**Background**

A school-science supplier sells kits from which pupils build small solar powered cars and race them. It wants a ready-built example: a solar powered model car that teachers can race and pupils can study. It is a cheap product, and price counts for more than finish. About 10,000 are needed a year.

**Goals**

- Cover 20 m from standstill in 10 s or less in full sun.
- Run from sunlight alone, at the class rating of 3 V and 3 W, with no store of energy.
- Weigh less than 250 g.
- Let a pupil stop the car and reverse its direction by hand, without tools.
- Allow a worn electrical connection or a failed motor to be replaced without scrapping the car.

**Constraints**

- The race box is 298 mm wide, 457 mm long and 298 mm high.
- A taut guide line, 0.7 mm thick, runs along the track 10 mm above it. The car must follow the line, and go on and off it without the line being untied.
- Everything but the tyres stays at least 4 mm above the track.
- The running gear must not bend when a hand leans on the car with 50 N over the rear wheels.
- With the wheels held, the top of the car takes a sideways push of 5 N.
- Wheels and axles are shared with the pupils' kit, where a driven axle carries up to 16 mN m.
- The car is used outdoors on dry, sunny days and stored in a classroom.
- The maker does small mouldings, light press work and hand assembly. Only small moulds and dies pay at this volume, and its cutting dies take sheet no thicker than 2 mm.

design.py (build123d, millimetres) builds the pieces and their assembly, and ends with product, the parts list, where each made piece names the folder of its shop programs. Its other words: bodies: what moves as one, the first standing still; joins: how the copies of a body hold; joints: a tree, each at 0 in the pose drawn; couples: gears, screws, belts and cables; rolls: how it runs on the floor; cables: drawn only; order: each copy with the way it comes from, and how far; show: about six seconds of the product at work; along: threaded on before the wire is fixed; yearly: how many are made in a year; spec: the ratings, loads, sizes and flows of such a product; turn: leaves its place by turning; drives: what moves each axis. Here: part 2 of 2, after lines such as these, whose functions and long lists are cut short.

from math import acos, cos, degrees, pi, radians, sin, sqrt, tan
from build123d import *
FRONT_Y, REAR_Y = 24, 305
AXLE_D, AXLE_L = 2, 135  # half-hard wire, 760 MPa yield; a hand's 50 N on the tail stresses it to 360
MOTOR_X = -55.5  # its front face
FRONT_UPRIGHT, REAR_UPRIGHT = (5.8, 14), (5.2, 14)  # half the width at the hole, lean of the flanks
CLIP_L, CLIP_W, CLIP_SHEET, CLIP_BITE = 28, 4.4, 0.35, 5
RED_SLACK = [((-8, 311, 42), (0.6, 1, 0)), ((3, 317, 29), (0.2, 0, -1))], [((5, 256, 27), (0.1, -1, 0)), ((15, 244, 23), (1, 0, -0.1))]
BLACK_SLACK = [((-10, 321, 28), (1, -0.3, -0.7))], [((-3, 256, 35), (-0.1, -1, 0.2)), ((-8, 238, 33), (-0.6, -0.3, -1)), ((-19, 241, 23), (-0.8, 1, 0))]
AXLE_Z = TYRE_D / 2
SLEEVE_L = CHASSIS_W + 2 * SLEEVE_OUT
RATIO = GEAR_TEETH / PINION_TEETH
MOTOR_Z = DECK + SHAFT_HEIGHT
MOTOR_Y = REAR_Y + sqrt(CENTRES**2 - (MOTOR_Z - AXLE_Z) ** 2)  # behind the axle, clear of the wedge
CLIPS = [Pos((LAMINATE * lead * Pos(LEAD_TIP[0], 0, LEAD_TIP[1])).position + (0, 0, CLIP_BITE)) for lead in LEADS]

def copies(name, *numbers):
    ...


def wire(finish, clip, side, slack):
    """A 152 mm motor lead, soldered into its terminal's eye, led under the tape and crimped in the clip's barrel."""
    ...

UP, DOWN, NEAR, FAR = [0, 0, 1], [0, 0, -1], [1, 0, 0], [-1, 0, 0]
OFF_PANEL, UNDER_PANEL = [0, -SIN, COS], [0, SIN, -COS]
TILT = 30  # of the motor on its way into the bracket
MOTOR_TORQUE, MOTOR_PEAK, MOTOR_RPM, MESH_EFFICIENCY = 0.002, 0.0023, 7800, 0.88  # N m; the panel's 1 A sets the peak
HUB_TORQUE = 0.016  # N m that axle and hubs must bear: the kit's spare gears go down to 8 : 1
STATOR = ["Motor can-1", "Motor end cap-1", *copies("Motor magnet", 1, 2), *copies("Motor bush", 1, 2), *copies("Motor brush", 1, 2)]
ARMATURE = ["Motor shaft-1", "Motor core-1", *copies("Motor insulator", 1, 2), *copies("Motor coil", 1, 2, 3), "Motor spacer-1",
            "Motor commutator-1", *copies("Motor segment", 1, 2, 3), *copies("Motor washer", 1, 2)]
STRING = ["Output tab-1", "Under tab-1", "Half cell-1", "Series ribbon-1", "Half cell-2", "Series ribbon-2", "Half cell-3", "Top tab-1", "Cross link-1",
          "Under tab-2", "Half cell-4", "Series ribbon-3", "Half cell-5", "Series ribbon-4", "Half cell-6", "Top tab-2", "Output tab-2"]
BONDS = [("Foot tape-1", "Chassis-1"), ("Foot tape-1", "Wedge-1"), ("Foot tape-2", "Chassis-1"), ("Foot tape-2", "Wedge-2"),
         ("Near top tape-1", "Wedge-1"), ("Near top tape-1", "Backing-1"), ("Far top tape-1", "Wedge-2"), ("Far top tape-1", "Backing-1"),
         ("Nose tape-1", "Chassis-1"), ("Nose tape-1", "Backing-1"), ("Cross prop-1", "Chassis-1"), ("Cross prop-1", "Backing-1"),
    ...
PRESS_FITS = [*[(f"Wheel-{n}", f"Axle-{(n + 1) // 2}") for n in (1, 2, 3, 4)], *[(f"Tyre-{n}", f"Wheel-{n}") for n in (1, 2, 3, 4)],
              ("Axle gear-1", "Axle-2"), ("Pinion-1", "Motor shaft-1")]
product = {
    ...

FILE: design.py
    "joins": [
        # Tapes and backsheet hold by their own adhesive, and the laminate by its films. Bracket, sleeves, eyelets and prop are set in epoxy
        *[[a, b, "glue"] for a, b in BONDS],
        # The hubs are pressed on knurls; the tyres are stretched into their grooves and grip by their tension
        *[[a, b, "press"] for a, b in PRESS_FITS],
        *[[a, b, "solder"] for a, b in zip(STRING, STRING[1:])],
        *[[f"Panel lead-{n}", f"Output tab-{n}", "solder"] for n in (1, 2)],
        # There is no barb: the sprung uprights close over the motor's two bosses, which lie in their holes
        ["Motor can-1", "Motor bracket-1", "snap"],
        ["Motor end cap-1", "Motor bracket-1", "snap"],
        *[[f"Clip-{n}", f"Panel lead-{n}", "clamp"] for n in (1, 2)],
    ],
    "joints": [
        {"name": "front axle", "type": "hinge", "on": "chassis", "moves": "front wheels", "at": [0, FRONT_Y, AXLE_Z], "axis": [1, 0, 0]},
        {"name": "rear axle", "type": "hinge", "on": "chassis", "moves": "rear wheels", "at": [0, REAR_Y, AXLE_Z], "axis": [1, 0, 0]},
        {"name": "motor shaft", "type": "hinge", "on": "chassis", "moves": "rotor", "at": [MOTOR_X, MOTOR_Y, MOTOR_Z], "axis": [1, 0, 0]},
    ],
    "couples": [{"follows": "motor shaft", "drive": "rear axle", "ratio": -RATIO, "between": ["Pinion-1", "Axle gear-1"]}],
    # 2 mN m at 7800 rpm through 4 : 1 give 0.4 N and 3.6 m/s at the tyres: 20 m in about 7 s
    "drives": [{"joint": "rear axle", "by": ["Motor can-1", "Motor shaft-1"], "rated": MOTOR_TORQUE * RATIO * MESH_EFFICIENCY,
                "peak": MOTOR_PEAK * RATIO * MESH_EFFICIENCY, "speed": MOTOR_RPM * 6 / RATIO, "brake": False}],
    "rolls": {"along": [0, -1, 0], "wheels": [["front axle", "Tyre-1"], ["front axle", "Tyre-2"], ["rear axle", "Tyre-3"], ["rear axle", "Tyre-4"]], "driven_by": "rear axle"},
    # One rail: 3 V, 1 A, from six half cells in series. It feeds the motor (0.9 A) directly:
    # plus lead, red clip, red wire, front terminal; rear terminal, black wire, black clip, minus lead.
    # There is no driver, sensor or switch: shading the panel or taking off a clip stops the car, and swapping the clips reverses it.
    # Nor is there a fuse: even shorted, the panel gives little over 1 A, and the 26 AWG wires and the clips bear 2.
    "cables": [wire("red plastic", CLIPS[0], 1, RED_SLACK), wire("black plastic", CLIPS[1], -1, BLACK_SLACK)],
    "order": [
        {"put": ["Chassis-1"]},
        {"put": copies("Sleeve", 1, 2), "from": NEAR, "travel": SLEEVE_L},
        {"put": copies("Eyelet", 1, 2), "from": DOWN, "travel": 10},
        {"group": "geared axle", "steps": [{"put": ["Axle-2"]}, {"put": ["Axle gear-1"], "from": FAR, "travel": 20}]},
        {"put": ["@geared axle"], "from": FAR, "travel": AXLE_L},
        {"put": ["Axle-1"], "from": FAR, "travel": AXLE_L},
        {"put": ["Collar-1"], "from": FAR, "travel": 20},
        {"group": "drive", "steps": [
            {"put": ["Motor bracket-1"]},
            # The motor goes in nose first, tilted, and its tail snaps down between the horns
            {"put": [*STATOR, *ARMATURE], "turn": {"at": [MOTOR_X, MOTOR_Y, MOTOR_Z + FRONT_UPRIGHT[0]], "axis": [0, -1, 0], "angle": TILT},
             "from": [cos(radians(TILT)), 0, sin(radians(TILT))], "travel": 30},
            # The shaft stands with its tail on an anvil, and a flat ram presses the pinion on until it meets the shaft's tip.
            # The force stays in the shaft: bracket and can hang free. The pinion is pulled off again before the motor comes out
            {"put": ["Pinion-1"], "from": FAR, "travel": 10}]},
        # The bracket goes down over two jig pins into its epoxy, which rises through slots and windows.
        # The axle's ends lie on blocks and a weight on the motor, as on the track. Bracket and pins are slid along the deck's slots
        # until the gear's rim has 0.05 to 0.1 of backlash at its tightest place, and are clamped there while the epoxy cures
        {"put": ["@drive"], "from": UP, "travel": 30},
        # Each axle's second wheel is pressed against a 0.6 feeler, which sets the end play
        *[step for n, side in zip((1, 2, 3, 4), (NEAR, FAR, NEAR, FAR)) for step in (
            {"group": f"road wheel {n}", "steps": [{"put": [f"Wheel-{n}"]}, {"put": [f"Tyre-{n}"], "from": side, "travel": 10}]},
            {"put": [f"@road wheel {n}"], "from": side, "travel": 15})],
        {"put": copies("Wedge", 1, 2), "from": UP, "travel": 20},
        {"put": copies("Foot tape", 1, 2), "from": UP, "travel": 20},
        {"put": ["Cross prop-1", "Nose tape-1", "Wire tape-1"], "from": UP, "travel": 90},
        # The string is soldered in a nest on a hot plate, and a suction frame carries it to the lay-up
        {"group": "string", "steps": [
            *[{"put": [near, far], "from": OFF_PANEL, "travel": 10} for near, far in zip(STRING[1:8], STRING[9:16])],
            {"put": ["Cross link-1"], "from": OFF_PANEL, "travel": 10},
            {"put": copies("Output tab", 1, 2), "from": OFF_PANEL, "travel": 10}]},
        # The lay-up lies on a plate as thick as the backing. A vacuum laminator draws it down at 150 C, and what is squeezed out is trimmed off
        {"group": "laminate", "steps": [
            {"put": ["Backsheet-1"]},
            {"put": ["Bedding film-1"], "from": OFF_PANEL, "travel": 10},
            {"put": ["@string"], "from": OFF_PANEL, "travel": 40},
            {"put": ["Encapsulant-1"], "from": OFF_PANEL, "travel": 10},
            {"put": copies("Masking strip", 1, 2), "from": OFF_PANEL, "travel": 10},
            {"put": ["Cover-1"], "from": OFF_PANEL, "travel": 10}]},
        # The backing is stuck on cold, with the output tabs over its edge
        {"group": "panel", "steps": [
            {"put": ["Backing-1"]},
            {"put": ["@laminate"], "from": OFF_PANEL, "travel": 40},
            {"put": copies("Panel lead", 1, 2), "from": UNDER_PANEL, "travel": 40},
            {"put": copies("Lead tape", 1, 2), "from": UNDER_PANEL, "travel": 40}]},
        {"put": ["@panel"], "from": UP, "travel": 60},
        {"put": ["Near top tape-1"], "from": NEAR, "travel": 20},
        {"put": ["Far top tape-1"], "from": FAR, "travel": 20},
        *[{"put": [f"Clip-{n}", boot], "path": [[0, 0, -CLIP_BITE - 2], [-side * 20, 0, 0], [0, 100, 0]]}
          for n, boot, side in ((1, "Red boot-1", 1), (2, "Black boot-1", -1))],
    ],
    "show": [
        {"move": {"rear axle": 120}, "seconds": 1.5, "steady": True},
        {"move": {"rear axle": 480}, "seconds": 1.5, "steady": True},
        {"move": {"rear axle": 1440}, "seconds": 3, "steady": True},
    ],
    "spec": {"grams": 205, "size": [331, 137, 118], "volts": 3, "watts": 3, "loads": [{"joint": "rear axle", "newton_metres": HUB_TORQUE}]},
}
